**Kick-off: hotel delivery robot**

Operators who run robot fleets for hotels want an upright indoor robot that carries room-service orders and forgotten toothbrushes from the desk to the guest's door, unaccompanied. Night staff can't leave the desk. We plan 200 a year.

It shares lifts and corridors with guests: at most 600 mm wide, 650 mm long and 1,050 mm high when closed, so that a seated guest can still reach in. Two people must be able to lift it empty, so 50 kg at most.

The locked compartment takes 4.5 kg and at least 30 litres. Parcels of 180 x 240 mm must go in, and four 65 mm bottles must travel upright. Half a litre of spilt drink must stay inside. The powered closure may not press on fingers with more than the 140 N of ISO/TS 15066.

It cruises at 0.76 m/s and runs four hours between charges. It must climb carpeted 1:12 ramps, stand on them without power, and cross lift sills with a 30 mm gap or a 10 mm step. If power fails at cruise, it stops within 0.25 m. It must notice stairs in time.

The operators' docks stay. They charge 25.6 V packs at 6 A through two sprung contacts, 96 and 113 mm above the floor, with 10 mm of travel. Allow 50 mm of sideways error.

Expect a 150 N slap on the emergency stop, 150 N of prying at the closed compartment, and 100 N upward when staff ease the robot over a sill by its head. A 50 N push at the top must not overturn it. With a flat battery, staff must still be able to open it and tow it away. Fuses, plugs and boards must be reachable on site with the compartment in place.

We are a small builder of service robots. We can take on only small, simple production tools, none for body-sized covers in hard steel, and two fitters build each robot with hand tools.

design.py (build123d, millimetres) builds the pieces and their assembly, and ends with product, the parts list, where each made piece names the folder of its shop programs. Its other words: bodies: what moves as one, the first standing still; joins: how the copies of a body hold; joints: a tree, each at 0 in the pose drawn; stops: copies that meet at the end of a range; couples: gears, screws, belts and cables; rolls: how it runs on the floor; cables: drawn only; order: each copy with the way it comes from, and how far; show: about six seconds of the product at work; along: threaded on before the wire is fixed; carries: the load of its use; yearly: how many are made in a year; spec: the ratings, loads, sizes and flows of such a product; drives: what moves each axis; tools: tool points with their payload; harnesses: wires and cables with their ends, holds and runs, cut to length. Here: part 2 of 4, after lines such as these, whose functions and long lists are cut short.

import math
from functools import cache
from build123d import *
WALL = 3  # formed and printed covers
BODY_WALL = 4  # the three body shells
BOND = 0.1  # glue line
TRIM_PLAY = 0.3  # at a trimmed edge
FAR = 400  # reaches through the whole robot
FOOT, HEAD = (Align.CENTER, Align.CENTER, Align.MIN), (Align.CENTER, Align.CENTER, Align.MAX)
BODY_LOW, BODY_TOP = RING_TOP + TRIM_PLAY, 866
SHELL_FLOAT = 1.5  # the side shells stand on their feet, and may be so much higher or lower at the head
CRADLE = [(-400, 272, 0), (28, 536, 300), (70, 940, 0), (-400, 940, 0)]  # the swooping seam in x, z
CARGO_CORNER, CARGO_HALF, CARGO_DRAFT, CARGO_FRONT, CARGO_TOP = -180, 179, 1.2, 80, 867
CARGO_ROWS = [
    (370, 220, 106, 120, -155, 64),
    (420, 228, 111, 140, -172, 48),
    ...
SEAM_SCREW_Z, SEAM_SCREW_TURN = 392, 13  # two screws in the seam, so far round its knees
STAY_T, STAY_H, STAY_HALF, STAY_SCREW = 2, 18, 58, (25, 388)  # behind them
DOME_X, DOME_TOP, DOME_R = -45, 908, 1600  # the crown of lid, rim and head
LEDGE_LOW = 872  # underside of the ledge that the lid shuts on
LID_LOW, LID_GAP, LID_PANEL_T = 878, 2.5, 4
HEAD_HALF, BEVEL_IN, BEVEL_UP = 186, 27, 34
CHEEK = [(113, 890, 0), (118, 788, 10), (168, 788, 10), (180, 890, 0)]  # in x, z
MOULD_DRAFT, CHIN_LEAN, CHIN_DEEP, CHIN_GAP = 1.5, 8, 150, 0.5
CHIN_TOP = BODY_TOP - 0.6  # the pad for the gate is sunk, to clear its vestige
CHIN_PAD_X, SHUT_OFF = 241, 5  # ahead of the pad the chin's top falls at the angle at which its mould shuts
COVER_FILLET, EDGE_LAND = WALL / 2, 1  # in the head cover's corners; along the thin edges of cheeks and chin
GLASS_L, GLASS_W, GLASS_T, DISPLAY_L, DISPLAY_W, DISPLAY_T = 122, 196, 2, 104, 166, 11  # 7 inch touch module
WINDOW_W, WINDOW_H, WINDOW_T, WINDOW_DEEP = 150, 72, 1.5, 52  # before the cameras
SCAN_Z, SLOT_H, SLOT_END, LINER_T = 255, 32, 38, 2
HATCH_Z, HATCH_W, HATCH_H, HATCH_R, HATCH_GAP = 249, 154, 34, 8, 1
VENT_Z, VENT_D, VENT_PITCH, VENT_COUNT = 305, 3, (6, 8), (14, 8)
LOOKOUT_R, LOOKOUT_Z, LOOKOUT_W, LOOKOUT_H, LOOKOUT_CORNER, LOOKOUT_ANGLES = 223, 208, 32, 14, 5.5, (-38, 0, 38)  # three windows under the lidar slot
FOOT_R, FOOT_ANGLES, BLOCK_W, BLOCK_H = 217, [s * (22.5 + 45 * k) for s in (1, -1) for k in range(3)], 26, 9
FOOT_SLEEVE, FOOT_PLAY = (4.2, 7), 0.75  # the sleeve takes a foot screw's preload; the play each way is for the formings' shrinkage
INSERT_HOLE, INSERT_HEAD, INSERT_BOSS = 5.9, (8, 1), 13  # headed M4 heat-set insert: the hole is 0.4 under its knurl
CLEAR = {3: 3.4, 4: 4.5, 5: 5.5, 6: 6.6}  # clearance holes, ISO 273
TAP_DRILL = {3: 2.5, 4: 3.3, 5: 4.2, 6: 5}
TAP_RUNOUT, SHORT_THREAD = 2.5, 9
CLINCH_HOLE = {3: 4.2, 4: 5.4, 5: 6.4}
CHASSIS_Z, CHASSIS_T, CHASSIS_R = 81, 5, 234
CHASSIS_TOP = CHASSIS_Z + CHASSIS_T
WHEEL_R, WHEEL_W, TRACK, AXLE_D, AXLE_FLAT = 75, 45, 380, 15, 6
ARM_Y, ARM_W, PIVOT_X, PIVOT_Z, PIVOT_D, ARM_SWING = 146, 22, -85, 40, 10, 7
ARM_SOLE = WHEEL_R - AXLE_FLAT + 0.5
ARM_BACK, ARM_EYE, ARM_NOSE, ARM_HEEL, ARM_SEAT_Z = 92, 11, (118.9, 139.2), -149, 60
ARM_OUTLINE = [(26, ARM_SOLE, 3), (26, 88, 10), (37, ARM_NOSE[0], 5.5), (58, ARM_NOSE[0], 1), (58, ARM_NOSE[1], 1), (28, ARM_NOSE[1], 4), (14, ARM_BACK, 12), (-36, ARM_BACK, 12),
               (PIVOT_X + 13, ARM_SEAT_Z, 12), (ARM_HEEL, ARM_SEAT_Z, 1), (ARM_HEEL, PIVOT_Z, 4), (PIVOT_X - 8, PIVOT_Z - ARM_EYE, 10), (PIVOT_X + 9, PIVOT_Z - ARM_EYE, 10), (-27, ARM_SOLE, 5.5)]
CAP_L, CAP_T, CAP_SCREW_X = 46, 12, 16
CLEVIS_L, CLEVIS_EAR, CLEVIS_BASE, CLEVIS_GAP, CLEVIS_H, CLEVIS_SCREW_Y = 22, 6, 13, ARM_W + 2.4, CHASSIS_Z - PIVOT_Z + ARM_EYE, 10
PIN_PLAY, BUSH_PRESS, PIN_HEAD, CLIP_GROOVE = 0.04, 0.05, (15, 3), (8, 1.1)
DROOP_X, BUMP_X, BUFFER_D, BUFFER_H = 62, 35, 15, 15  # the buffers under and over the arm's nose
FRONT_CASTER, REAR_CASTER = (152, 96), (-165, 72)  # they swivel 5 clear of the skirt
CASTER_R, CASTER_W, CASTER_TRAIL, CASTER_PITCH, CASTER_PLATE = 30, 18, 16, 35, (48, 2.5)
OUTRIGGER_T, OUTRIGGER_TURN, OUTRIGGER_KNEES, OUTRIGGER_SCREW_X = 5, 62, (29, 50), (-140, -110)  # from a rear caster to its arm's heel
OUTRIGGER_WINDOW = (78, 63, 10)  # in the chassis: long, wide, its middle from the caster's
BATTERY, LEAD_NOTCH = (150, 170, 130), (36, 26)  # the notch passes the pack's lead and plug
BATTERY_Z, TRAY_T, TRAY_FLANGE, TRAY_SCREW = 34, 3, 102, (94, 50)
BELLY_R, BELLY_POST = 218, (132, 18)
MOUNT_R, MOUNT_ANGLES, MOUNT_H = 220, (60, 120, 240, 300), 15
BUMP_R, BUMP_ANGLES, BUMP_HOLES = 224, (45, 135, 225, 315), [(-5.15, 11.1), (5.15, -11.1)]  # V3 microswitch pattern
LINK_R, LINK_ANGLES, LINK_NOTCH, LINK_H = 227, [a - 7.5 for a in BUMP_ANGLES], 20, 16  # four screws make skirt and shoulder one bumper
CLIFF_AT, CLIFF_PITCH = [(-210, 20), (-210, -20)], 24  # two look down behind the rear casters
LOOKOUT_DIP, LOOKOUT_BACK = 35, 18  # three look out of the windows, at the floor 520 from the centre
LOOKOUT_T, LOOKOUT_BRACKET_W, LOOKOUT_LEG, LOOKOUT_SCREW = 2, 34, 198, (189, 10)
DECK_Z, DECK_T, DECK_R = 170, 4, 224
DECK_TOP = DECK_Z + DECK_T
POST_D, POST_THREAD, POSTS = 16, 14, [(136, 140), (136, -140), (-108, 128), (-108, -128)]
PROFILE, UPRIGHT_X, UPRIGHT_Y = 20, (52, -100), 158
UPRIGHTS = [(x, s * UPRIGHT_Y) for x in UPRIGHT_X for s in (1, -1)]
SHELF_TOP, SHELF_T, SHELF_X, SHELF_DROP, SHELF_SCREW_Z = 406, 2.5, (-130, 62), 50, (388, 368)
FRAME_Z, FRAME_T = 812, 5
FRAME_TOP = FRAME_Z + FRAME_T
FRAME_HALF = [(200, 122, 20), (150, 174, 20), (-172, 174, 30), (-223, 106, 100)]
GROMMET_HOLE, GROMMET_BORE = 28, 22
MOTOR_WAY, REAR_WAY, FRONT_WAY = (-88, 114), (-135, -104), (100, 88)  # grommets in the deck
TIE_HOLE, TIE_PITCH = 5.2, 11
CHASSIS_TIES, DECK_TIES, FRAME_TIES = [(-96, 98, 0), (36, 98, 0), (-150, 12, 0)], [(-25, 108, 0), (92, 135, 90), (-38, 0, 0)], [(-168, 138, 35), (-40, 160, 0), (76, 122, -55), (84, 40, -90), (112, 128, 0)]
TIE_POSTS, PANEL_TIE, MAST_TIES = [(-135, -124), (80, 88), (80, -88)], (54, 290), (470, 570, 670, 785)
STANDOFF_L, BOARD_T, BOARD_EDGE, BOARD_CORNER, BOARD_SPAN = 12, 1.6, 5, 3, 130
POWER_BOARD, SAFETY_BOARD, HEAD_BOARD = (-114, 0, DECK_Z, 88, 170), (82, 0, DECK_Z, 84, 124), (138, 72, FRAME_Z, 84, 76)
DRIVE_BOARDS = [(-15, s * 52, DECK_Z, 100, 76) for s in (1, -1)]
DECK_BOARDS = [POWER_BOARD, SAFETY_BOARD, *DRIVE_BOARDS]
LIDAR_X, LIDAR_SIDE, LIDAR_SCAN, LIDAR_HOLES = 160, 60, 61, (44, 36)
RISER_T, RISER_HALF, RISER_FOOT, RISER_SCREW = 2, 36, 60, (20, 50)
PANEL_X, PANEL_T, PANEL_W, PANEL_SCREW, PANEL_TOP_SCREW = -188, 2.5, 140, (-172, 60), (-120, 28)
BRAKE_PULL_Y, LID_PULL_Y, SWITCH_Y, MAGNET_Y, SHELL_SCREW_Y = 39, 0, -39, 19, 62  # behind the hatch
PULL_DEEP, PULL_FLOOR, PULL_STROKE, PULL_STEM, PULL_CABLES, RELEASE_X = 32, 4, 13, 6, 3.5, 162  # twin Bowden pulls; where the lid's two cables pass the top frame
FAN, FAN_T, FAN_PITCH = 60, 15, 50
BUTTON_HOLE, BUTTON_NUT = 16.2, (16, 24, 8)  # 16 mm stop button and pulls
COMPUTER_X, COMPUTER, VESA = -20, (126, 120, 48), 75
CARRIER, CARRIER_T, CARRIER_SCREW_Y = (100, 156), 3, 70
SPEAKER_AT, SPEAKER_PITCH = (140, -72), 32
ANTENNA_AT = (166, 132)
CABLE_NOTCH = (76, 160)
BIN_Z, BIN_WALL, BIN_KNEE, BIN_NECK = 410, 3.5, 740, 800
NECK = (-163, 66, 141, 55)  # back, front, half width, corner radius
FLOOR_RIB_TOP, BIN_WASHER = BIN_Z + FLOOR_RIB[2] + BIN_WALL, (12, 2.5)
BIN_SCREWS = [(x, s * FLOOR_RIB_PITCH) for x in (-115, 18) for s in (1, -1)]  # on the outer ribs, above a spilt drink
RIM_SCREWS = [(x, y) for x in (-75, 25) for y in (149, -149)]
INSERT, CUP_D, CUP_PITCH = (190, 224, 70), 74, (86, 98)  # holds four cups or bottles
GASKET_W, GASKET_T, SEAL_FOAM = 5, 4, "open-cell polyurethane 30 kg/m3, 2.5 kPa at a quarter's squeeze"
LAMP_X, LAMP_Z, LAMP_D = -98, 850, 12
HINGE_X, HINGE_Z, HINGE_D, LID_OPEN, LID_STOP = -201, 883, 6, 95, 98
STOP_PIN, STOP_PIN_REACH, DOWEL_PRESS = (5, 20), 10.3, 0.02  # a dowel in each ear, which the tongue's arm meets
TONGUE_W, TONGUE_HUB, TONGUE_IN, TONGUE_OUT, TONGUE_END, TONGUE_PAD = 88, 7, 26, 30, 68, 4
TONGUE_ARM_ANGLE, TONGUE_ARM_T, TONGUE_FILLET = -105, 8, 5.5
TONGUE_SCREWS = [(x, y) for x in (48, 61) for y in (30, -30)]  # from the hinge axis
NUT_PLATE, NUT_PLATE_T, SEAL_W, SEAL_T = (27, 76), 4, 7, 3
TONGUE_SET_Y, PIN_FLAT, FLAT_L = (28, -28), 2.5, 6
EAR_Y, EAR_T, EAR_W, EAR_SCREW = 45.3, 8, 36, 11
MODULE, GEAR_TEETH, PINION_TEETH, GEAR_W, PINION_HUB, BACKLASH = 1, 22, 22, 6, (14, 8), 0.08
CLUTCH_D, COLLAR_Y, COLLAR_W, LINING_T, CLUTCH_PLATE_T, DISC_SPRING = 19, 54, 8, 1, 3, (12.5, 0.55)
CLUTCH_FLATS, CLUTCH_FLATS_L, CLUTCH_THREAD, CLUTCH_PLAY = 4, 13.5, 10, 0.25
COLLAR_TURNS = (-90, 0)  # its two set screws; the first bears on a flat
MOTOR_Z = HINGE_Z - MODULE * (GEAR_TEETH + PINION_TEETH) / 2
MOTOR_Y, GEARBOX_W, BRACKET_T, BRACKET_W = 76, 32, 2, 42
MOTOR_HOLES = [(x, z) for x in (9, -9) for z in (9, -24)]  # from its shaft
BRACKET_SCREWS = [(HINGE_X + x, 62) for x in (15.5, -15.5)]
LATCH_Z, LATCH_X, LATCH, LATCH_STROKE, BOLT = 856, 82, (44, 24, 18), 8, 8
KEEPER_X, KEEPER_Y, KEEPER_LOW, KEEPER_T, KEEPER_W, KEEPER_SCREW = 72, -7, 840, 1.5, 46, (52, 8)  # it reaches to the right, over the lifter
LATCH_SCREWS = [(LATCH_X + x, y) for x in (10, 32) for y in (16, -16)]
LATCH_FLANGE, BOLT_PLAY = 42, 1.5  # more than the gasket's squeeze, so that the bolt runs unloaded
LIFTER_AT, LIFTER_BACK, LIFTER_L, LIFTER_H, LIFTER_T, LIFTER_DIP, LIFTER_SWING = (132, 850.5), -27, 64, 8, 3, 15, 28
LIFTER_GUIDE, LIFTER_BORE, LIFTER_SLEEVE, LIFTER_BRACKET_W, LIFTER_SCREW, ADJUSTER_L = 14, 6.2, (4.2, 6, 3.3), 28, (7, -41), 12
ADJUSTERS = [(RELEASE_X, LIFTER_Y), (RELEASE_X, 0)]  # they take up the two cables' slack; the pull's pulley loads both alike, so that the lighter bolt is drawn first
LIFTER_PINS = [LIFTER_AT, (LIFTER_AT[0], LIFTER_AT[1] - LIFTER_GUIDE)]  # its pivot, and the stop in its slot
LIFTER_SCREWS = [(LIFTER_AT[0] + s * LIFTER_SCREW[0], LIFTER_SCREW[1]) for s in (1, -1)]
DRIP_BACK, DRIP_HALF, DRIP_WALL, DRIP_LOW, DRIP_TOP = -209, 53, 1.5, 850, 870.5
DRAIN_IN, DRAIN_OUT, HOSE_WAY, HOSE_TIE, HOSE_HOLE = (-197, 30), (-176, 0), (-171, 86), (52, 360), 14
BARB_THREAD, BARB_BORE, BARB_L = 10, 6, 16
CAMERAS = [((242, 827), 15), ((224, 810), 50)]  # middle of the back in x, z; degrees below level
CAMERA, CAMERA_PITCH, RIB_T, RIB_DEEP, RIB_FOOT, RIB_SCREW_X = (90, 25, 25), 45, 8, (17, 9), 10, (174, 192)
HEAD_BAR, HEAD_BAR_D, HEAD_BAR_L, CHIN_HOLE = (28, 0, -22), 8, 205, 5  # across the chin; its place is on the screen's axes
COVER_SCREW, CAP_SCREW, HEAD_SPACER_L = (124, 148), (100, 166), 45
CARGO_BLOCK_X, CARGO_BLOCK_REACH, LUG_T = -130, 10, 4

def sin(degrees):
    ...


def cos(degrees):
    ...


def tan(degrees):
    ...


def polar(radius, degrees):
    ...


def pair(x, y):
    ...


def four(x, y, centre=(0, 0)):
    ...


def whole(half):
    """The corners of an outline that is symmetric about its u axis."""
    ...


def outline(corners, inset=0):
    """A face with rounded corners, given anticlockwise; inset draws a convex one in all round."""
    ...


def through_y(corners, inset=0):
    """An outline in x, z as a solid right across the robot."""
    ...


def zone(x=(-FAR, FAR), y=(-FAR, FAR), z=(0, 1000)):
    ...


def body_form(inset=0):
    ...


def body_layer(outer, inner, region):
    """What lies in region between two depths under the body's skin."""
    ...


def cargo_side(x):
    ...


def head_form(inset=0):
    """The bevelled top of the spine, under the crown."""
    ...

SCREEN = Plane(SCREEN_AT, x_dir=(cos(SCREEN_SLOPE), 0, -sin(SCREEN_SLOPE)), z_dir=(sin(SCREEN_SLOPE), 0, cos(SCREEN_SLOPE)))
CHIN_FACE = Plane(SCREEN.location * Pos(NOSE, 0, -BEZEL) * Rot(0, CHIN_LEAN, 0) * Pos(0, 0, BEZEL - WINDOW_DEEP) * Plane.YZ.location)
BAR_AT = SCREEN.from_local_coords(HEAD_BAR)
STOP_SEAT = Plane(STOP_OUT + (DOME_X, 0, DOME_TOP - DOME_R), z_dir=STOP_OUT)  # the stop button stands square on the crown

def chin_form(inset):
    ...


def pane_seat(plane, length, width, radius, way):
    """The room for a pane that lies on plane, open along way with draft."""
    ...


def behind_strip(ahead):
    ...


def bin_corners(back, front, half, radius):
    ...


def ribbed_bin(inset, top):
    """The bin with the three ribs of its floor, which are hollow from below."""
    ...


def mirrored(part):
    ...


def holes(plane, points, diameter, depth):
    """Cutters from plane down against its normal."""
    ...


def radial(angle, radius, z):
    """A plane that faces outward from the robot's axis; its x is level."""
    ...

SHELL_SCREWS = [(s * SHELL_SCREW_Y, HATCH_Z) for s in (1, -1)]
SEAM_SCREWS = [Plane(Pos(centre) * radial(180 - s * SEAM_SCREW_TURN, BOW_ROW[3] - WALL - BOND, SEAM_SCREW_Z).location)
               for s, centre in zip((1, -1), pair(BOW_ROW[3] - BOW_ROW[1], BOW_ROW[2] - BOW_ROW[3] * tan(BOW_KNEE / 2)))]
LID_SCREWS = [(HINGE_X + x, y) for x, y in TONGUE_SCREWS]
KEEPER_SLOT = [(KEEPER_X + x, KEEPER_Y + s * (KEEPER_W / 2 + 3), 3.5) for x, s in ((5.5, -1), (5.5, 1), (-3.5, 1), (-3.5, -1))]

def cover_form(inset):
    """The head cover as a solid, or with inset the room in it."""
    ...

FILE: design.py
def screen_seat():
    return [pane_seat(SCREEN.offset(-GLASS_T), GLASS_L + 3.6, GLASS_W + 1, 15, (0, 0, 1)), pane_seat(SCREEN.offset(-GLASS_T - 2), DISPLAY_L + 5, DISPLAY_W + 4, 2, (0, 0, 1))]


def cover_lugs():
    """They reach back under the rim to two spacers"""
    low, lugs = FRAME_TOP + HEAD_SPACER_L, []
    for x, y in pair(*COVER_SCREW):
        with BuildPart() as lug:
            with BuildSketch(Plane.XY.offset(BODY_TOP + BOND)), Locations((x + 4.5, y)):
                RectangleRounded(24, 18, 3)
            extrude(amount=low - BODY_TOP - BOND, taper=1)
            add(behind_strip(WALL), mode=Mode.INTERSECT)
            add(holes(Plane.XY.offset(BODY_TOP + 1), [(x, y)], CLEAR[4], 6), mode=Mode.SUBTRACT)
        lugs.append(lug.part)
    return lugs


def make_head_cover():
    """The black top of the spine with the raised screen housing."""
    with BuildPart() as cover:
        add(cover_form(0))
        add([cover_form(WALL), *screen_seat()], mode=Mode.SUBTRACT)
        # The stop button's hole is upright for the mould, and wider for the button's lean
        add(holes(Plane.XY.offset(DOME_TOP), [tuple(STOP_SEAT.offset(-WALL / 2).origin)[:2]], BUTTON_HOLE + 0.8, 30), mode=Mode.SUBTRACT)
        add(cover_lugs())
    return cover.part


def window_seat():
    return [pane_seat(CHIN_FACE.offset(-WINDOW_T), WINDOW_W + 1, WINDOW_H + 3.6, 10, (1, 0, 0)), pane_seat(CHIN_FACE.offset(-WALL - 0.5), WINDOW_W - 10, WINDOW_H - 10, 5, (1, 0, 0))]


def under_shut_off():
    """All under the slope of the chin's top."""
    return through_y([(0, 0, 0), (FAR, 0, 0), *((x, CHIN_TOP - (x - CHIN_PAD_X) * tan(SHUT_OFF), 0) for x in (FAR, 0))])


def chin_skin():
    """The chin as a solid, which reaches into the body; its edge ends in a land."""
    with BuildPart() as form:
        add(chin_form(0))
        add(Pos(EDGE_LAND, 0) * body_form(-CHIN_GAP), mode=Mode.SUBTRACT)
        add(Solid.extrude(form.faces().sort_by(SortBy.AREA)[-1], Vector(-1, 0, -tan(SHUT_OFF)) * 2 * EDGE_LAND))
        add(under_shut_off() & zone(z=(0, CHIN_TOP)), mode=Mode.INTERSECT)
    return form.part


def make_chin():
    """Under the screen; the cameras look out through it, and a screw in each side holds the head down."""
    with BuildPart() as chin:
        add(chin_skin())
        add([chin_form(WALL), *window_seat()], mode=Mode.SUBTRACT)
        add(body_form(-CHIN_GAP), mode=Mode.SUBTRACT)
        add(holes(Plane.XZ.offset(FAR / 2), [(BAR_AT.X, BAR_AT.Z)], CHIN_HOLE, FAR), mode=Mode.SUBTRACT)
    return chin.part


def make_camera_window():
    with BuildPart() as window:
        with BuildSketch():
            RectangleRounded(WINDOW_W, WINDOW_H, 10)
        extrude(amount=WINDOW_T)
    return window.part


@cache
def cheek_form():
    """The black side of the head; free of metallic paint, it lets the antenna through."""
    with BuildPart() as cheek:
        add(head_form() & zone((CHEEK[0][0] + 1, FAR), (HEAD_HALF + 0.3 + EDGE_LAND, FAR), (BODY_TOP + BOND, 1000)))
        extrude(cheek.faces().sort_by(Axis.Y)[0], EDGE_LAND)
        add(body_layer(0.8, BODY_WALL + 1, through_y(CHEEK, 2 * BOND) & zone(y=(0, FAR), z=(0, BODY_TOP + 0.5))))
    return cheek.part


def make_left_cheek():
    return cheek_form()


def make_right_cheek():
    return mirrored(cheek_form())


@cache
def make_left_spine_cap():
    """The bevelled tip of the spine; its lug, bonded into the shell, slides on a sleeve on the top frame."""
    (x, y), low = CAP_SCREW, FRAME_TOP + SHELL_FLOAT
    with BuildPart() as cap:
        add(zone((x - 9, x + 9), (HEAD_HALF + 0.3, FAR), (low, BODY_TOP + 1)))
        add(zone((x - 9, x + 9), (y - 7, FAR), (low, low + LUG_T)))
        add(body_form(BODY_WALL + BOND), mode=Mode.INTERSECT)
        add((head_form() & zone((0, CHEEK[0][0] + 0.5), (HEAD_HALF + 0.3, FAR), (BODY_TOP + BOND, 1000))) - through_y(CRADLE))
        add(holes(Plane.XY.offset(low + LUG_T), [CAP_SCREW], CLEAR[6], LUG_T), mode=Mode.SUBTRACT)
    return cap.part


def make_right_spine_cap():
    return mirrored(make_left_spine_cap())


def make_bin():
    """The liner, about 37 litres; its floor holds 0.7 litres before a screw is wet"""
    with BuildPart() as liner:
        add(ribbed_bin(0, LEDGE_LOW))
        add(ribbed_bin(BIN_WALL, LEDGE_LOW + 5), mode=Mode.SUBTRACT)
        add(holes(Plane.XY.offset(FLOOR_RIB_TOP), BIN_SCREWS, CLEAR[5], BIN_WALL), mode=Mode.SUBTRACT)
        add(holes(Plane.XZ.offset(FAR / 2), [(LAMP_X, LAMP_Z)], LAMP_D, FAR), mode=Mode.SUBTRACT)
    return liner.part


# ================================================================ plates and folded sheet
def both_sides(points):
    return [p for x, y in points for p in pair(x, y)]


def board_holes(board):
    x, y, _, length, width = board
    reach = length / 2 - BOARD_EDGE
    return four(reach, width / 2 - BOARD_EDGE, (x, y)) + [(x + s * reach, y) for s in (1, -1) if width > BOARD_SPAN]


def circles(*groups):
    """Round holes as a sketch, from (diameter, points) groups; a tapped hole has its thread's diameter."""
    with BuildSketch() as sketch:
        for diameter, points in groups:
            with Locations(*points):
                Circle(diameter / 2)
    return sketch.sketch


def tie_holes(ties):
    return [(x - s * TIE_PITCH / 2 * sin(angle), y + s * TIE_PITCH / 2 * cos(angle)) for x, y, angle in ties for s in (1, -1)]


def tapped(plane, points, size, depth):
    return holes(plane, points, size, depth) + holes(plane.offset(-depth), points, TAP_DRILL[size], TAP_RUNOUT)


def under(z):
    """A plane that faces down; its y is the robot's -y."""
    return Plane((0, 0, z), x_dir=(1, 0, 0), z_dir=(0, 0, -1))


def folded(plane, middle, thickness, width):
    """A strip bent along the middle line at a radius of its thickness, width / 2 to each side of plane."""
    with BuildPart() as strip:
        with BuildSketch(plane):
            with BuildLine():
                FilletPolyline(*middle, radius=1.5 * thickness)
            trace(line_width=thickness)
        extrude(amount=width / 2, both=True)
    return strip.part


CASTERS = both_sides([FRONT_CASTER, REAR_CASTER])
OUTRIGGERS = [Pos(REAR_CASTER[0], s * REAR_CASTER[1]) * Rot(0, 0, s * OUTRIGGER_TURN) for s in (1, -1)]
CASTER_PLACES = [Pos(0, 0, CHASSIS_Z) * place for place in (*map(Pos, CASTERS[:2]), *OUTRIGGERS)]
CASTER_HOLES = four(CASTER_PITCH / 2, CASTER_PITCH / 2)
OUTRIGGER_SCREWS = [(x, s * ARM_Y) for s in (1, -1) for x in OUTRIGGER_SCREW_X]
CASTER_SCREWS = [tuple((place * Pos(p)).position)[:2] for place in CASTER_PLACES for p in CASTER_HOLES]
CLEVIS_SCREWS = both_sides([(PIVOT_X, ARM_Y + s * CLEVIS_SCREW_Y) for s in (1, -1)])
MOUNTS = [polar(MOUNT_R, a) for a in MOUNT_ANGLES]
FEET = [polar(FOOT_R, a) for a in FOOT_ANGLES]
LINKS = [polar(LINK_R, a) for a in LINK_ANGLES]
BUMP_PLACES = [Rot(0, 0, a) * Pos(BUMP_R, 0, CHASSIS_TOP) for a in BUMP_ANGLES]
BUMP_SCREWS = [tuple((place * Pos(p)).position)[:2] for place in BUMP_PLACES for p in BUMP_HOLES]
CLIFF_SCREWS = [(x + s * CLIFF_PITCH / 2, y) for x, y in CLIFF_AT for s in (1, -1)]
LIDAR_SCREWS = four(LIDAR_HOLES[0] / 2, LIDAR_HOLES[1] / 2, (LIDAR_X, 0))
RISER_SCREWS = four(*RISER_SCREW, (LIDAR_X, 0))
FAN_SCREWS = four(FAN_PITCH / 2, FAN_PITCH / 2, (0, VENT_Z))
COMPUTER_SCREWS = four(VESA / 2, VESA / 2, (COMPUTER_X, 0))  # VESA 75
CARRIER_SCREWS = four(VESA / 2, CARRIER_SCREW_Y, (COMPUTER_X, 0))
SHELF_NUTS = CARRIER_SCREWS + pair(*PANEL_TOP_SCREW)
SPEAKER_SCREWS = four(SPEAKER_PITCH / 2, SPEAKER_PITCH / 2, SPEAKER_AT)
EAR_SCREWS = four(EAR_SCREW, EAR_Y + EAR_T / 2, (HINGE_X, 0))
RIB_SCREWS = both_sides([(x, CAMERA_PITCH / 2) for x in RIB_SCREW_X])
BLOCK_INSET = WALL + BOND + CARGO_BLOCK_REACH
CARGO_BLOCKS = [*(Pos(CARGO_BLOCK_X, s * (cargo_side(CARGO_BLOCK_X) - BLOCK_INSET), FRAME_TOP) * Rot(0, 0, s * (90 + CARGO_DRAFT)) for s in (1, -1)),
                Pos(BLOCK_INSET - CARGO_ROWS[-1][1], 0, FRAME_TOP) * Rot(0, 0, 180)]
CARGO_SCREWS = [tuple(place.position)[:2] for place in CARGO_BLOCKS]
DECK_GROMMETS = both_sides([MOTOR_WAY, FRONT_WAY]) + [REAR_WAY]
LOOKOUT_SCREWS = [tuple((Rot(0, 0, a) * Pos(p)).position)[:2] for a in LOOKOUT_ANGLES for p in pair(*LOOKOUT_SCREW)]
WHEEL_WELL = [(86, 260, 0), (-92, 260, 0), (-92, 164, 6), (-74, 164, 4), (-74, 128, 4), (-92, 128, 8), (-92, 110, 8), (26, 110, 8), (34, 133, 4), (47, 133, 2), (47, 162, 4), (86, 162, 8)]


def make_chassis():
    length, width, middle = OUTRIGGER_WINDOW
    with BuildPart() as plate:
        with BuildSketch():
            Circle(CHASSIS_R)
            RectangleRounded(BATTERY[0] + 3, BATTERY[1] + 2, 6, mode=Mode.SUBTRACT)
            with Locations((-BATTERY[0] / 2, 0)):
                RectangleRounded(*LEAD_NOTCH, 6, mode=Mode.SUBTRACT)
            with Locations(*OUTRIGGERS), Locations((middle, 0)):
                RectangleRounded(length, width, 6, mode=Mode.SUBTRACT)
            add([outline(WHEEL_WELL), outline(WHEEL_WELL).mirror(Plane.XZ)], mode=Mode.SUBTRACT)
            add(circles((5, CASTER_SCREWS[:8] + four(*TRAY_SCREW)), (4, MOUNTS + four(*BELLY_POST) + pair(DROOP_X, ARM_Y)), (3, BUMP_SCREWS + CLIFF_SCREWS), (BARB_THREAD, [DRAIN_OUT]),
                        (CLEAR[5], CLEVIS_SCREWS), (CLEAR[6], POSTS), (12, CLIFF_AT), (16, FEET), (LINK_NOTCH, LINKS), (TIE_HOLE, both_sides(tie_holes(CHASSIS_TIES)))), mode=Mode.SUBTRACT)
        extrude(amount=CHASSIS_T)
    return plate.part


def make_belly_cover():
    with BuildPart() as cover:
        with BuildSketch():
            Circle(BELLY_R)
            with Locations(*pair(0, TRACK / 2 + 20)):
                RectangleRounded(2 * WHEEL_R + 8, 100, 10, mode=Mode.SUBTRACT)
            add(circles((2 * (CASTER_R + CASTER_TRAIL + 6), CASTERS), (30, CLIFF_AT), (20, [DRAIN_OUT]), (CLEAR[4], four(*BELLY_POST))), mode=Mode.SUBTRACT)
        extrude(amount=WALL)
    return cover.part


def make_deck():
    with BuildPart() as deck:
        with BuildSketch():
            Circle(DECK_R)
            add(circles((4, pair(BUMP_X, ARM_Y) + RISER_SCREWS + pair(*PANEL_SCREW) + TIE_POSTS), (3, LOOKOUT_SCREWS), (CLEAR[5], UPRIGHTS), (CLEAR[6], POSTS),
                        (CLINCH_HOLE[3], [p for board in DECK_BOARDS for p in board_holes(board)]), (GROMMET_HOLE, DECK_GROMMETS), (TIE_HOLE, tie_holes(DECK_TIES)),
                        (LINK_NOTCH, LINKS), (HOSE_HOLE, [HOSE_WAY])), mode=Mode.SUBTRACT)
            with Locations(*[Rot(0, 0, a) * Pos(FOOT_R, 0) for a in FOOT_ANGLES]):
                SlotOverall(CLEAR[4] + 2 * FOOT_PLAY, CLEAR[4], mode=Mode.SUBTRACT)
        extrude(amount=DECK_T)
    return deck.part


def make_top_frame():
    with BuildPart() as frame:
        with BuildSketch():
            add(outline(whole(FRAME_HALF)))
            add(outline(bin_corners(*NECK), -2.5), mode=Mode.SUBTRACT)
            with Locations(*pair(CABLE_NOTCH[0], CABLE_NOTCH[1] + 10)):
                RectangleRounded(22, 48, 8, mode=Mode.SUBTRACT)
            add(circles((4, RIM_SCREWS + CARGO_SCREWS + BRACKET_SCREWS + LIFTER_SCREWS + both_sides([COVER_SCREW, CAP_SCREW])), (3, SPEAKER_SCREWS + LATCH_SCREWS),
                        (CLEAR[5], UPRIGHTS), (CLEAR[4], EAR_SCREWS + RIB_SCREWS), (CLINCH_HOLE[3], board_holes(HEAD_BOARD)), (6, ADJUSTERS), (BARB_THREAD, [DRAIN_IN]),
                        (6.5, pair(*ANTENNA_AT)), (32, [SPEAKER_AT]), (28, [(HINGE_X, MOTOR_Y + 13)]), (TIE_HOLE, both_sides(tie_holes(FRAME_TIES)))), mode=Mode.SUBTRACT)
        extrude(amount=FRAME_T)
    return frame.part


# Folded pieces: the plane of the section, its middle line, thickness, width.
TRAY_WALL = BATTERY[0] / 2 + 1 + TRAY_T / 2
TRAY_SIDE = [(TRAY_WALL, BATTERY_Z - TRAY_T / 2), (TRAY_WALL, CHASSIS_Z - TRAY_T / 2), (TRAY_FLANGE, CHASSIS_Z - TRAY_T / 2)]
TRAY_FOLD = (Plane.XZ, [(-x, z) for x, z in TRAY_SIDE[::-1]] + TRAY_SIDE, TRAY_T, BATTERY[1])
LIDAR_Z = SCAN_Z - LIDAR_SCAN
RISER_SIDE = [(RISER_HALF, LIDAR_Z - RISER_T / 2), (RISER_HALF, DECK_TOP + RISER_T / 2), (RISER_FOOT, DECK_TOP + RISER_T / 2)]
RISER_FOLD = (Plane.YZ.offset(LIDAR_X), [(-y, z) for y, z in RISER_SIDE[::-1]] + RISER_SIDE, RISER_T, LIDAR_SIDE)
SHELF_HALF = UPRIGHT_Y - PROFILE / 2 - SHELF_T / 2
SHELF_SIDE = [(SHELF_HALF, SHELF_TOP - SHELF_T / 2), (SHELF_HALF, SHELF_TOP - SHELF_DROP)]
SHELF_FOLD = (Plane.YZ.offset(sum(SHELF_X) / 2), [(-y, z) for y, z in SHELF_SIDE[::-1]] + SHELF_SIDE, SHELF_T, SHELF_X[1] - SHELF_X[0])
PANEL_TOP = SHELF_TOP - SHELF_T
PANEL_FOLD = (Plane.XZ, [(PANEL_TOP_SCREW[0] + 10, PANEL_TOP - PANEL_T / 2), (PANEL_X + PANEL_T / 2, PANEL_TOP - PANEL_T / 2),
                         (PANEL_X + PANEL_T / 2, DECK_TOP + PANEL_T / 2), (PANEL_SCREW[0] + 10, DECK_TOP + PANEL_T / 2)], PANEL_T, PANEL_W)
BRACKET_FOLD = (Plane.YZ.offset(HINGE_X), [(MOTOR_Y - BRACKET_T / 2, MOTOR_Z + 15), (MOTOR_Y - BRACKET_T / 2, FRAME_TOP + BRACKET_T / 2), (COLLAR_Y, FRAME_TOP + BRACKET_T / 2)], BRACKET_T, BRACKET_W)
LATCH_LOW = LATCH_Z - LATCH[2] / 2
PANEL_FACE = LID_LOW + LID_PANEL_T
KEEPER_FOLD = (Plane.XZ.offset(-KEEPER_Y), [(KEEPER_SCREW[0] - 9, PANEL_FACE + KEEPER_T / 2), (KEEPER_X, PANEL_FACE + KEEPER_T / 2), (KEEPER_X, KEEPER_LOW)], KEEPER_T, KEEPER_W)
LIFTER_LEG, LIFTER_FOOT = LIFTER_BACK - LIFTER_T / 2, FRAME_TOP + LIFTER_T / 2
LIFTER_FOLD = (Plane.YZ.offset(LIFTER_AT[0]), [(LIFTER_SCREW[1] - 7, LIFTER_FOOT), (LIFTER_LEG, LIFTER_FOOT), (LIFTER_LEG, LIFTER_AT[1] + 7)], LIFTER_T, LIFTER_BRACKET_W)
INSERT_X, INSERT_SIDE = sum(NECK[:2]) / 2, [(INSERT[0] / 2, BIN_Z + INSERT[2]), (INSERT[0] / 2, BIN_Z + BIN_WALL + BOND)]
INSERT_FOLD = (Plane.XZ.shift_origin((INSERT_X, 0, 0)), [(-x, z) for x, z in INSERT_SIDE[::-1]] + INSERT_SIDE, WALL, INSERT[1])

LOOKOUT = Pos(LOOKOUT_R, 0, LOOKOUT_Z) * Rot(0, LOOKOUT_DIP - 90, 0) * Pos(0, 0, LOOKOUT_BACK)  # a front cliff sensor's seat; it looks along -z
LOOKOUT_TIP = (LOOKOUT * Pos(9, 0, -LOOKOUT_T / 2)).position
LOOKOUT_FOLD = (Plane.XZ, [(LOOKOUT_SCREW[0] - 6, DECK_TOP + LOOKOUT_T / 2), (LOOKOUT_LEG, DECK_TOP + LOOKOUT_T / 2),
                           (LOOKOUT_LEG, LOOKOUT_TIP.Z - (LOOKOUT_TIP.X - LOOKOUT_LEG) / tan(LOOKOUT_DIP)), (LOOKOUT_TIP.X, LOOKOUT_TIP.Z)], LOOKOUT_T, LOOKOUT_BRACKET_W)
STAY_SIDE = [(PANEL_X - STAY_T / 2, STAY_HALF), *(tuple(SEAM_SCREWS[0].from_local_coords((x, 0, -WALL - TRIM_PLAY - STAY_T / 2)))[:2] for x in (10, -8))]
STAY_FOLD = (Plane.XY.offset(SEAM_SCREW_Z), [(x, -y) for x, y in STAY_SIDE[::-1]] + STAY_SIDE, STAY_T, STAY_H)
STAY_SCREWS = [(s * STAY_SCREW[0], STAY_SCREW[1]) for s in (1, -1)]
OUTRIGGER_L = math.dist(REAR_CASTER, (sum(OUTRIGGER_SCREW_X) / 2, ARM_Y)) + 16
OUTRIGGER_HIGH, OUTRIGGER_LOW = CHASSIS_Z + OUTRIGGER_T / 2, ARM_SEAT_Z + OUTRIGGER_T / 2
OUTRIGGER_LINE = [(-CASTER_PLATE[0] / 2, OUTRIGGER_HIGH), (OUTRIGGER_KNEES[0], OUTRIGGER_HIGH), (OUTRIGGER_KNEES[1], OUTRIGGER_LOW), (OUTRIGGER_L, OUTRIGGER_LOW)]
OUTRIGGER_FOLD = (Plane.XZ, OUTRIGGER_LINE, OUTRIGGER_T, CASTER_PLATE[0])
OUTRIGGER_HOLES = both_sides([tuple(Plane(OUTRIGGERS[0]).to_local_coords(Vector(p)))[:2] for p in OUTRIGGER_SCREWS[:2]])


def make_bin_insert():
    """Drops in through the neck and keeps drinks upright; its legs straddle the ends of the floor's ribs."""
    with BuildPart() as insert:
        add(folded(*INSERT_FOLD))
        with BuildSketch(Plane.XY.offset(BIN_Z)), Locations((INSERT_X, 0)), GridLocations(*CUP_PITCH, 2, 2):
            Circle(CUP_D / 2)
        extrude(amount=FAR, mode=Mode.SUBTRACT)
    return insert.part


def make_outrigger():
    """Carries a rear caster on its arm's heel; it has the holes for either side."""
    with BuildPart() as outrigger:
        add(folded(*OUTRIGGER_FOLD))
        ends = outrigger.edges().filter_by(Axis.Z).group_by(Axis.X)
        fillet(ends[0] + ends[-1], 5)
        extrude(circles((5, CASTER_HOLES), (CLEAR[6], OUTRIGGER_HOLES)), FAR, mode=Mode.SUBTRACT)
    return outrigger.part


def make_battery_tray():
    """Hangs under the chassis, so that the pack comes out downward."""
    with BuildPart() as tray:
        add(folded(*TRAY_FOLD))
        add(holes(Plane.XY.offset(CHASSIS_Z), four(*TRAY_SCREW), CLEAR[5], TRAY_T), mode=Mode.SUBTRACT)
    return tray.part


def make_lidar_riser():
    with BuildPart() as riser:
        add(folded(*RISER_FOLD))
        extrude(circles((CLEAR[3], LIDAR_SCREWS), (CLEAR[4], RISER_SCREWS)), FAR, mode=Mode.SUBTRACT)
    return riser.part


def make_bin_shelf():
    """Carries the bin above and the computer below."""
    with BuildPart() as shelf:
        add(folded(*SHELF_FOLD))
        extrude(circles((CLINCH_HOLE[5], BIN_SCREWS), (CLINCH_HOLE[4], SHELF_NUTS), (10, COMPUTER_SCREWS)), SHELF_TOP, mode=Mode.SUBTRACT)
        add(holes(Plane.XZ.offset(FAR / 2), [(x, z) for x in UPRIGHT_X for z in SHELF_SCREW_Z], CLEAR[5], FAR), mode=Mode.SUBTRACT)
    return shelf.part


def make_computer_carrier():
    """Screwed to the shelf from below, so that the computer comes out with the bin in place."""
    with BuildPart() as carrier:
        with BuildSketch():
            with Locations((COMPUTER_X, 0)):
                RectangleRounded(*CARRIER, 6)
            add(circles((CLEAR[4], COMPUTER_SCREWS + CARRIER_SCREWS)), mode=Mode.SUBTRACT)
        extrude(amount=CARRIER_T)
    return carrier.part


def make_service_panel():
    """Screwed to deck and shelf; it carries main switch, fan, the hand releases of brakes and lid, and the rear shell."""
    with BuildPart() as panel:
        add(folded(*PANEL_FOLD))
        with BuildSketch(Plane.YZ.offset(PANEL_X)):
            add(circles((BUTTON_HOLE, [(BRAKE_PULL_Y, HATCH_Z), (LID_PULL_Y, HATCH_Z)]), (FAN - 4, [(0, VENT_Z)]), (CLINCH_HOLE[4], FAN_SCREWS + SHELL_SCREWS + STAY_SCREWS),
                        (TIE_HOLE, tie_holes([(*PANEL_TIE, 90), (*HOSE_TIE, 90)]))))  # 60 mm fan
            with Locations((SWITCH_Y, HATCH_Z)):
                Rectangle(19.2, 12.9)  # snap-in rocker
        extrude(amount=PANEL_T, mode=Mode.SUBTRACT)
        for screw, top in ((PANEL_SCREW, DECK_TOP + PANEL_T), (PANEL_TOP_SCREW, PANEL_TOP)):
            add(holes(Plane.XY.offset(top), pair(*screw), CLEAR[4], PANEL_T), mode=Mode.SUBTRACT)
    return panel.part


def make_seam_stay():
    """On the service panel; the two screws in the seam hold the cargo shell's foot to it."""
    with BuildPart() as stay:
        add(folded(*STAY_FOLD))
        add(holes(Plane.YZ.offset(PANEL_X), STAY_SCREWS, CLEAR[4], STAY_T), mode=Mode.SUBTRACT)
        for plane in SEAM_SCREWS:
            add(holes(plane, [(0, 0)], 4, 2 * WALL), mode=Mode.SUBTRACT)
    return stay.part


def make_cliff_bracket():
    with BuildPart() as bracket:
        add(folded(*LOOKOUT_FOLD))
        add(holes(Plane(LOOKOUT), [(0, 0)], 10, LOOKOUT_T) + holes(Plane(LOOKOUT), pair(0, CLIFF_PITCH / 2), 3, LOOKOUT_T), mode=Mode.SUBTRACT)
        add(holes(Plane.XY.offset(DECK_TOP + LOOKOUT_T), pair(*LOOKOUT_SCREW), CLEAR[3], LOOKOUT_T), mode=Mode.SUBTRACT)
    return bracket.part


def make_motor_bracket():
    with BuildPart() as bracket:
        add(folded(*BRACKET_FOLD))
        with BuildSketch(Plane.XZ), Locations((HINGE_X, MOTOR_Z)):
            add(circles((9, [(0, 0)]), (CLEAR[3], MOTOR_HOLES)))
            with GridLocations(GEARBOX_W + 20, 0, 2, 1):
                RectangleRounded(20, 60, 2)
        extrude(amount=-FAR, mode=Mode.SUBTRACT)
        add(holes(Plane.XY.offset(FRAME_TOP + BRACKET_T), BRACKET_SCREWS, CLEAR[4], BRACKET_T), mode=Mode.SUBTRACT)
    return bracket.part


def make_keeper():
    with BuildPart() as keeper:
        add(folded(*KEEPER_FOLD))
        fillet(keeper.edges().filter_by(Axis.X).group_by(Axis.Z)[0], 3)
        with BuildSketch(Plane.YZ), Locations((0, LATCH_Z - BOLT / 2 - BOLT_PLAY)):
            RectangleRounded(BOLT + 5, BOLT + 3, 1, align=(Align.CENTER, Align.MIN))
        extrude(amount=FAR, mode=Mode.SUBTRACT)
        add(holes(Plane.XY.offset(PANEL_FACE + KEEPER_T), pair(*KEEPER_SCREW), CLINCH_HOLE[4], KEEPER_T), mode=Mode.SUBTRACT)
    return keeper.part


def make_lifter_bracket():
    with BuildPart() as bracket:
        add(folded(*LIFTER_FOLD))
        add(holes(Plane.XZ.offset(LIFTER_T - LIFTER_BACK), LIFTER_PINS, 4, LIFTER_T), mode=Mode.SUBTRACT)
        add(holes(Plane.XY.offset(FRAME_TOP + LIFTER_T), LIFTER_SCREWS, CLEAR[4], LIFTER_T), mode=Mode.SUBTRACT)
    return bracket.part


def make_lifter():
    """A see-saw under the keeper; the cable draws its short end down, and the ends of its slot are its stops."""
    short = RELEASE_X - LIFTER_AT[0]
    with BuildPart() as lifter:
        with BuildSketch():
            add(outline([(-LIFTER_L, LIFTER_H / 2, 1), (-LIFTER_L, -LIFTER_H / 2, 3), (-16, -LIFTER_H / 2, 4), (-11, -LIFTER_GUIDE - 7, 6), (11, -LIFTER_GUIDE - 7, 6),
                         (16, -LIFTER_H / 2 - 2, 4), (short + 5, -LIFTER_H / 2 - 2, 3), (short + 5, LIFTER_H - 1, 3), (-8, LIFTER_H - 1, 10), (-24, LIFTER_H / 2, 10)]))
            add(circles((LIFTER_BORE, [(0, 0)]), (4, [(short, 0)])), mode=Mode.SUBTRACT)
            with BuildLine(mode=Mode.PRIVATE):
                guide = CenterArc((0, 0), LIFTER_GUIDE, -90 - LIFTER_DIP, LIFTER_SWING)
            SlotArc(guide, LIFTER_BORE, mode=Mode.SUBTRACT)
        extrude(amount=LIFTER_T)
    return lifter.part


def make_gasket():
    """Rings the bin's mouth and the keeper's slot, so that the gutter outside it drains only at the tongue."""
    with BuildPart() as gasket:
        with BuildSketch():
            add([outline(bin_corners(*NECK), BIN_WALL - GASKET_W - 0.5), outline(KEEPER_SLOT, -GASKET_W)])
            add([outline(bin_corners(*NECK), BIN_WALL - 0.5), outline(KEEPER_SLOT)], mode=Mode.SUBTRACT)
            with Locations((NECK[0], 0)):
                Rectangle(4 * GASKET_W, TONGUE_W, mode=Mode.SUBTRACT)
        extrude(amount=GASKET_T)
    return gasket.part


def drip_form(inset):
    """The drip tray as a solid, or with inset the room in it: narrow between the hinge ears, wide ahead of them, and leaning on the bin's neck."""
    ears, narrow = HINGE_X + EAR_W / 2 + BOND + inset, EAR_Y - BOND - inset
    low, top = FRAME_TOP + BOND + inset, DRIP_TOP + inset
    front = [(NECK[0] - 2 * (LEDGE_LOW - z) / (LEDGE_LOW - BIN_NECK) - TRIM_PLAY - inset, z, 0) for z in (low, top)]
    with BuildPart() as form:
        extrude(Plane.XZ * outline([(ears, low, 0), *front, (ears, top, 0)]), DRIP_HALF - inset, both=True)
        add(zone((DRIP_BACK + inset, ears + 1), (-narrow, narrow), (low, top)))
    return form.part


def make_drip_tray():
    """Bedded in sealant on the top frame and between the hinge ears, under the rim's notch."""
    with BuildPart() as tray:
        add(drip_form(0))
        add([drip_form(DRIP_WALL), zone((-FAR, HINGE_X + TONGUE_OUT), (-EAR_Y, EAR_Y), (DRIP_LOW, LEDGE_LOW))], mode=Mode.SUBTRACT)
        add(holes(Plane.XY.offset(DRIP_LOW), [DRAIN_IN], BARB_BORE, DRIP_LOW - FRAME_TOP), mode=Mode.SUBTRACT)
    return tray.part


def make_tongue_seal():
    """Stuck under the tongue; it shuts on the bin's edge between the gasket's ends."""
    with BuildPart() as seal:
        with BuildSketch():
            Rectangle(SEAL_W, TONGUE_W + 1)
        extrude(amount=SEAL_T)
    return seal.part


def make_nut_plate():
    """Bonded inside the lid; the lid's four screws reach it from below."""
    with BuildPart() as plate:
        with BuildSketch():
            with Locations((sum(x for x, _ in LID_SCREWS) / len(LID_SCREWS), 0)):
                RectangleRounded(*NUT_PLATE, 4)
            add(circles((4, LID_SCREWS)), mode=Mode.SUBTRACT)
        extrude(amount=NUT_PLATE_T)
    return plate.part


PAD_T = 8


def make_battery_pad():
    with BuildPart() as pad:
        with BuildSketch():
            RectangleRounded(60, 120, 8)
        extrude(amount=PAD_T)
    return pad.part


def bare_board(board):
    with BuildPart() as card:
        with BuildSketch():
            RectangleRounded(*board[3:], BOARD_CORNER)
            add(circles((3.2, board_holes((0, 0, *board[2:])))), mode=Mode.SUBTRACT)
        extrude(amount=BOARD_T)
    return card.part


def make_power_board():
    return bare_board(POWER_BOARD)


def make_safety_board():
    return bare_board(SAFETY_BOARD)


def make_drive_board():
    return bare_board(DRIVE_BOARDS[0])


def make_head_board():
    return bare_board(HEAD_BOARD)


# ================================================================ machined pieces
SLOT_SIDE = [(3.9, 2.8), (6.6, 5.5), (8.2, 5.5), (8.2, 3.1), (10, 3.1), (10, 9), (9.7, 9.7)]  # 20 x 20 profile, slot 6
PROFILE_OUTLINE = [tuple(Vector(u, v).rotate(Axis.Z, 90 * k))[:2] for k in range(4) for u, v in [(u, -v) for u, v in SLOT_SIDE[-2::-1]] + SLOT_SIDE]
UPRIGHT_L, POST_L = FRAME_Z - DECK_TOP, DECK_Z - CHASSIS_TOP
CLEVIS_W = CLEVIS_GAP + 2 * CLEVIS_EAR
PIVOT_GRIP, PIVOT_L = CLEVIS_W + 0.2, CLEVIS_W + 4.6
HINGE_PIN_FROM, HINGE_PIN_L = -56, 139
PIN_SET_Y = (*TONGUE_SET_Y, COLLAR_Y + COLLAR_W / 2)


def make_upright():
    with BuildPart() as upright:
        with BuildSketch():
            Polygon(*PROFILE_OUTLINE, align=None)
            Circle(TAP_DRILL[5] / 2, mode=Mode.SUBTRACT)
        extrude(amount=UPRIGHT_L)
        for end in (under(0), Plane.XY.offset(UPRIGHT_L)):
            add(holes(end, [(0, 0)], 5, POST_THREAD), mode=Mode.SUBTRACT)
    return upright.part


def make_post():
    with BuildPart() as post:
        Cylinder(POST_D / 2, POST_L, align=FOOT)
        chamfer(post.edges().filter_by(GeomType.CIRCLE), 0.5)
        for end in (under(0), Plane.XY.offset(POST_L)):
            add(tapped(end, [(0, 0)], 6, POST_THREAD), mode=Mode.SUBTRACT)
    return post.part


def make_arm():
    """Rocks on its pivot: the wheel's axle is clamped into its sole, its heel carries a rear caster, and its nose swings between two buffers."""
    with BuildPart() as arm:
        with BuildSketch(Plane.XZ):
            add(outline(ARM_OUTLINE))
            with Locations((0, WHEEL_R - 10)):
                SlotCenterToCenter(20, AXLE_D, rotation=90, mode=Mode.SUBTRACT)
        extrude(amount=ARM_W / 2, both=True)
        add(holes(Plane.XZ.offset(ARM_W / 2), [(PIVOT_X, PIVOT_Z)], PIVOT_D + 2, ARM_W), mode=Mode.SUBTRACT)
        chamfer(arm.edges().filter_by(GeomType.CIRCLE).filter_by(lambda e: e.is_closed), 0.4)
        add(tapped(under(ARM_SOLE), [(CAP_SCREW_X, 0), (-CAP_SCREW_X, 0)], 6, POST_THREAD), mode=Mode.SUBTRACT)
        add(tapped(Plane.XY.offset(ARM_SEAT_Z), [(x, 0) for x in OUTRIGGER_SCREW_X], 6, POST_THREAD), mode=Mode.SUBTRACT)
    return arm.part


def make_axle_cap():
    """Bears on the axle's flat, 0.5 clear of the arm."""
    with BuildPart() as cap:
        with BuildSketch():
            RectangleRounded(CAP_L, ARM_W, 3)
            add(circles((CLEAR[6], [(CAP_SCREW_X, 0), (-CAP_SCREW_X, 0)])), mode=Mode.SUBTRACT)
        extrude(amount=CAP_T)
    return cap.part


def make_clevis():
    """Hangs under the chassis."""
    wide, gap = CLEVIS_W / 2, CLEVIS_GAP / 2
    side = [(wide, 0, 1), (wide, CLEVIS_H, 2), (gap, CLEVIS_H, 1), (gap, CLEVIS_BASE, 3.2)]
    with BuildPart() as clevis:
        extrude(Plane.YZ * outline(side + [(-y, z, r) for y, z, r in side[::-1]]), CLEVIS_L / 2, both=True)
        add(holes(Plane.XZ.offset(wide), [(0, CHASSIS_Z - PIVOT_Z)], PIVOT_D, CLEVIS_W), mode=Mode.SUBTRACT)
        add(tapped(under(0), pair(0, CLEVIS_SCREW_Y), 5, SHORT_THREAD), mode=Mode.SUBTRACT)
    return clevis.part


def make_pivot_pin():
    with BuildPart() as pin:
        Cylinder((PIVOT_D - PIN_PLAY) / 2, PIVOT_L, align=FOOT)
        Cylinder(PIN_HEAD[0] / 2, PIN_HEAD[1], align=HEAD)
        chamfer(pin.edges().sort_by(Axis.Z)[-1], 0.8)
        with BuildSketch(Plane.XY.offset(PIVOT_GRIP)):
            Circle(PIVOT_D)
            Circle(CLIP_GROOVE[0] / 2, mode=Mode.SUBTRACT)
        extrude(amount=CLIP_GROOVE[1], mode=Mode.SUBTRACT)
    return pin.part


def make_tongue():
    """A gooseneck about the hinge axis, which lifts the lid clear of the rim."""
    pad_top = LID_LOW - HINGE_Z
    arm = Rot(0, 0, TONGUE_ARM_ANGLE)
    with BuildPart() as tongue:
        with BuildSketch(Plane.XZ) as section:
            Circle(TONGUE_OUT)
            Circle(TONGUE_IN, mode=Mode.SUBTRACT)
            with Locations((0, pad_top)):
                Rectangle(FAR, FAR, align=(Align.CENTER, Align.MAX), mode=Mode.INTERSECT)
            with Locations(arm * Pos(0, -TONGUE_ARM_T / 2)):
                Rectangle(FAR, FAR, align=(Align.CENTER, Align.MIN), mode=Mode.INTERSECT)
                Rectangle(TONGUE_IN + 1, TONGUE_ARM_T, align=Align.MIN)
            with Locations((TONGUE_IN + 1, pad_top)):
                Rectangle(TONGUE_END - TONGUE_IN - 1, TONGUE_PAD, align=(Align.MIN, Align.MAX))
            Circle(TONGUE_HUB)
            roots = [(arm * Pos(p)).position for p in (*pair(TONGUE_HUB, TONGUE_ARM_T / 2), (TONGUE_IN, TONGUE_ARM_T / 2))] + [(TONGUE_OUT, pad_top - TONGUE_PAD)]
            fillet([section.vertices().sort_by_distance(root)[0] for root in roots], TONGUE_FILLET)
        extrude(amount=TONGUE_W / 2, both=True)
        add(holes(Plane.XZ.offset(TONGUE_W / 2), [(0, 0)], HINGE_D, TONGUE_W), mode=Mode.SUBTRACT)
        add(holes(Plane.XY.offset(pad_top), TONGUE_SCREWS, CLEAR[4], TONGUE_PAD), mode=Mode.SUBTRACT)
        add(holes(Plane.XY.offset(TONGUE_HUB), [(0, y) for y in TONGUE_SET_Y], 4, TONGUE_HUB), mode=Mode.SUBTRACT)
    return tongue.part


def make_hinge_pin():
    """Turns with the lid; the set screws of tongue and collar bear on three flats, and two more on its M6 end drive the clutch plate."""
    with BuildPart() as pin:
        Cylinder((HINGE_D - PIN_PLAY) / 2, HINGE_PIN_L, align=FOOT)
        chamfer(pin.edges().filter_by(GeomType.CIRCLE), 0.5)
        with Locations(*[(0, -PIN_FLAT, y - HINGE_PIN_FROM) for y in PIN_SET_Y]):
            Box(HINGE_D, 2, FLAT_L, align=(Align.CENTER, Align.MAX, Align.CENTER), mode=Mode.SUBTRACT)
        with Locations((0, 0, HINGE_PIN_L)), GridLocations(0, CLUTCH_FLATS + 2, 1, 2):
            Box(HINGE_D, 2, CLUTCH_FLATS_L, align=HEAD, mode=Mode.SUBTRACT)
    return pin.part


def make_clutch_collar():
    with BuildPart() as collar:
        Cylinder(CLUTCH_D / 2, COLLAR_W, align=FOOT)
        Hole(HINGE_D / 2)
        for turn in COLLAR_TURNS:
            add(holes(radial(turn, CLUTCH_D / 2, COLLAR_W / 2), [(0, 0)], 4, CLUTCH_D / 2), mode=Mode.SUBTRACT)
    return collar.part


def make_clutch_plate():
    with BuildPart() as plate:
        with BuildSketch() as bore:
            Circle((HINGE_D + CLUTCH_PLAY) / 2)
            Rectangle(CLUTCH_D, CLUTCH_FLATS + CLUTCH_PLAY, mode=Mode.INTERSECT)
        Cylinder(CLUTCH_D / 2, CLUTCH_PLATE_T, align=FOOT)
        extrude(bore.sketch, CLUTCH_PLATE_T, mode=Mode.SUBTRACT)
    return plate.part


STOP_PIN_AT = (Rot(0, 0, TONGUE_ARM_ANGLE + LID_STOP) * Pos(STOP_PIN_REACH, (TONGUE_ARM_T + STOP_PIN[0]) / 2)).position  # from the hinge axis: X ahead, Y up


def make_hinge_ear():
    high = HINGE_Z - FRAME_TOP
    with BuildPart() as ear:
        with BuildSketch(Plane.XZ):
            add(outline([(EAR_W / 2, 0, 1), (EAR_W / 2, 18, 10), (15.5, high + 12, 5), (-7, high + 12, 8), (-EAR_W / 2, 18, 10), (-EAR_W / 2, 0, 1)]))
            add(circles((HINGE_D + 2, [(0, high)])), mode=Mode.SUBTRACT)
        extrude(amount=EAR_T / 2, both=True)
        chamfer(ear.edges().filter_by(GeomType.CIRCLE).filter_by(lambda e: e.is_closed), 0.4)
        add(holes(Plane.XZ.offset(EAR_T / 2), [(STOP_PIN_AT.X, high + STOP_PIN_AT.Y)], STOP_PIN[0] - DOWEL_PRESS, EAR_T), mode=Mode.SUBTRACT)
        add(tapped(under(0), [(EAR_SCREW, 0), (-EAR_SCREW, 0)], 4, SHORT_THREAD), mode=Mode.SUBTRACT)
    return ear.part


def spur_gear(teeth):
    """Involute teeth of 20 degrees, one along x."""
    pitch = MODULE * teeth / 2
    base, root, tip = pitch * cos(20), pitch - 1.25 * MODULE, pitch + MODULE
    involute = lambda r: math.degrees(math.sqrt((r / base) ** 2 - 1) - math.acos(base / r))
    flank = [(r, math.degrees((math.pi * MODULE / 2 - BACKLASH) / 2 / pitch) + involute(pitch) - involute(r)) for r in (base, pitch, tip)]
    with BuildPart() as gear:
        with BuildSketch():
            with BuildLine():
                for a in (360 * k / teeth for k in range(teeth)):
                    for s in (1, -1):
                        Line(polar(root, a + s * flank[0][1]), polar(base, a + s * flank[0][1]))
                        ThreePointArc(*[polar(r, a + s * half) for r, half in flank])
                    ThreePointArc(*[polar(tip, a + s * flank[2][1]) for s in (-1, 0, 1)])
                    ThreePointArc(*[polar(root, a + b) for b in (flank[0][1], 180 / teeth, 360 / teeth - flank[0][1])])
            make_face()
        extrude(amount=GEAR_W)
        Hole(HINGE_D / 2)
    return gear.part


PINION_TURN = 180 / PINION_TEETH  # its set screw stands in line with a gap


def make_lid_gear():
    return spur_gear(GEAR_TEETH)


def make_lid_pinion():
    hub, length = PINION_HUB
    with BuildPart() as pinion:
        add(spur_gear(PINION_TEETH))
        Cylinder(hub / 2, GEAR_W + length, align=FOOT)
        Hole(HINGE_D / 2)
        add(holes(radial(PINION_TURN, hub / 2, GEAR_W + length / 2), [(0, 0)], 4, hub / 2), mode=Mode.SUBTRACT)
    return pinion.part


CAMERA_PLACES = [Pos(x, 0, z) * Rot(0, dip, 0) for (x, z), dip in CAMERAS]


def make_camera_rib():
    """Two of these hang under the top frame's front edge; they hold both depth cameras at their angles, and the head bar."""
    def spot(k, back, up):
        point = (CAMERA_PLACES[k] * Pos(-back, 0, up)).position
        return point.X, point.Z

    def by_bar(along, up):
        point = SCREEN.from_local_coords(Vector(HEAD_BAR) + (along, 0, up))
        return point.X, point.Z

    def on_slope(back, z):
        x, height = spot(1, back, 0)
        return x - (height - z) * tan(CAMERAS[1][1]), z

    heel, sole, eye, (upper, lower) = RIB_SCREW_X[0] - 6, FRAME_Z - RIB_FOOT, HEAD_BAR_D - 0.8, RIB_DEEP
    corners = [((heel, FRAME_Z), 1), ((heel, sole), 1), (on_slope(0, sole), 1), (spot(1, 0, 15), 3.5), (spot(0, 0, -6), 1), (spot(0, 0, 13.5), 3.5), (by_bar(eye, -2), 3),
               (by_bar(eye, eye), 5), (by_bar(-12, eye), 4), (spot(0, upper, 8), 4), (spot(0, upper, -9), 3.5), (spot(1, lower, 4), 3.5), (on_slope(lower, FRAME_Z), 3.5)]
    with BuildPart() as rib:
        extrude(Plane.XZ * outline([(*point, radius) for point, radius in corners]), RIB_T / 2, both=True)
        add(holes(Plane.XY.offset(FRAME_Z), [(x, 0) for x in RIB_SCREW_X], 4, RIB_FOOT), mode=Mode.SUBTRACT)
        add(holes(Plane.XZ.offset(RIB_T / 2), [(BAR_AT.X, BAR_AT.Z)], HEAD_BAR_D + BOND, RIB_T), mode=Mode.SUBTRACT)
        for place, deep in zip(CAMERA_PLACES, RIB_DEEP):
            add(holes(Plane(place * Rot(0, 90, 0)), [(0, 0)], CLEAR[3], deep), mode=Mode.SUBTRACT)
    return rib.part


def make_head_bar():
    """Bonded through both camera ribs; the chin is screwed to its ends."""
    with BuildPart() as bar:
        Cylinder(HEAD_BAR_D / 2, HEAD_BAR_L, align=FOOT)
        chamfer(bar.edges().filter_by(GeomType.CIRCLE), 0.5)
        for end in (under(0), Plane.XY.offset(HEAD_BAR_L)):
            add(tapped(end, [(0, 0)], 4, SHORT_THREAD), mode=Mode.SUBTRACT)
    return bar.part


# ================================================================ bought parts
SCREW_HEADS = {"ISO4762": {3: (5.5, 3, 2.5), 4: (7, 4, 3), 5: (8.5, 5, 4), 6: (10, 6, 5)}, "ISO7380": {3: (5.7, 1.65, 2), 4: (7.6, 2.2, 2.5), 5: (9.5, 2.75, 3), 6: (10.5, 3.3, 4)},
               "ISO10642": {3: (6.72, 0, 2)}, "ISO4026": {4: (4, 0, 2)}}  # across, high, key


def turned(*profile):
    """A body of revolution about z from (radius, z) corners."""
    with BuildPart() as body:
        with BuildSketch(Plane.XZ):
            Polygon(*profile, align=None)
        revolve(axis=Axis.Z)
    return body.part


def tube(bore, outside, low, high):
    return turned((bore / 2, low), (outside / 2, low), (outside / 2, high), (bore / 2, high))


@cache
def make_screw(standard, size, length):
    across, high, key = SCREW_HEADS[standard][size]
    r, head, lead = size / 2, across / 2, 0.12 * size
    crown = {"ISO4762": [(r, 0), (head, 0), (head, 0.9 * high), (0.9 * head, high)], "ISO7380": [(r, 0), (head, 0), (head, 0.15 * high), (0.9 * head, 0.4 * high), (0.45 * head, high)],
             "ISO10642": [(r, r - head), (head, 0)], "ISO4026": [(r, 0)]}[standard]
    with BuildPart() as screw:
        add(turned((0, -length), (r - lead, -length), (r, lead - length), *crown, (0, high)))
        with BuildSketch(Plane.XY.offset(high)):
            RegularPolygon(key / 2, 6, major_radius=False)
        extrude(amount=-0.6 * key, mode=Mode.SUBTRACT)
    return screw.part


def make_nut(size, flats, high):
    with BuildPart() as nut:
        with BuildSketch():
            RegularPolygon(flats / 2, 6, major_radius=False)
            Circle(size / 2, mode=Mode.SUBTRACT)
        extrude(amount=high)
    return nut.part


def make_dowel(size, length):
    r = size / 2
    return turned((0, 0), (r - 0.2, 0), (r, 0.8), (r, length - 0.8), (r - 0.2, length), (0, length))


def make_clutch_nut():
    with BuildPart() as nut:
        add([make_nut(6, 10, 5.2), turned((3, 5.2), (4.7, 5.2), (4, 7), (3, 7))])
    return nut.part

def make_disc_spring():
    return tube(6.2, DISC_SPRING[0], 0, DISC_SPRING[1])


def make_clinch_nut(size):
    shank, body = CLINCH_HOLE[size] / 2, {4: 7.9, 5: 8.7}[size] / 2
    return turned((size / 2, -0.9), (shank, -0.9), (shank, 0), (body, 0), (body, 2), (size / 2, 2))


def make_insert():
    """It stands on its pilot end."""
    core, (head, thick) = INSERT_HOLE / 2, INSERT_HEAD
    return turned((2, 0), (core - 0.3, 0), (core, 1), (core, BLOCK_H), (head / 2, BLOCK_H), (head / 2, BLOCK_H + thick), (2, BLOCK_H + thick))


def make_slot_nut():
    """Its origin is on the upright's axis."""
    side = [(3.6, 5), (5, 6.6), (5, 8.2), (2.9, 8.2), (2.9, 9.2)]
    with BuildPart() as nut:
        with BuildSketch(Plane.XZ):
            Polygon(*side, *[(-x, z) for x, z in side[::-1]], align=None)
        extrude(amount=5, both=True)
        Cylinder(2.5, PROFILE, mode=Mode.SUBTRACT)
    return nut.part


def make_e_clip():
    with BuildPart() as clip:
        add(tube(CLIP_GROOVE[0], 16, 0, 1))
        add(zone((0, 10), (-3.4, 3.4), (0, 1)), mode=Mode.SUBTRACT)
    return clip.part


def make_bush(bore, flange, length):
    seat = (bore + 2 + BUSH_PRESS) / 2
    return turned((bore / 2, 1 - length), (seat, 1 - length), (seat, 0), (flange / 2, 0), (flange / 2, 1), (bore / 2, 1))


def make_spacer(length, size=4, flats=7):
    with BuildPart() as spacer:
        with BuildSketch():
            RegularPolygon(flats / 2, 6, major_radius=False)
        extrude(amount=length)
        Cylinder(size / 2, 6, align=HEAD)
        add(holes(Plane.XY.offset(length), [(0, 0)], size, 10), mode=Mode.SUBTRACT)
    return spacer.part


def make_buffer():
    return turned((0, -6), (2, -6), (2, 0), (BUFFER_D / 2, 0), (BUFFER_D / 2, BUFFER_H - 4), (3, BUFFER_H), (0, BUFFER_H))
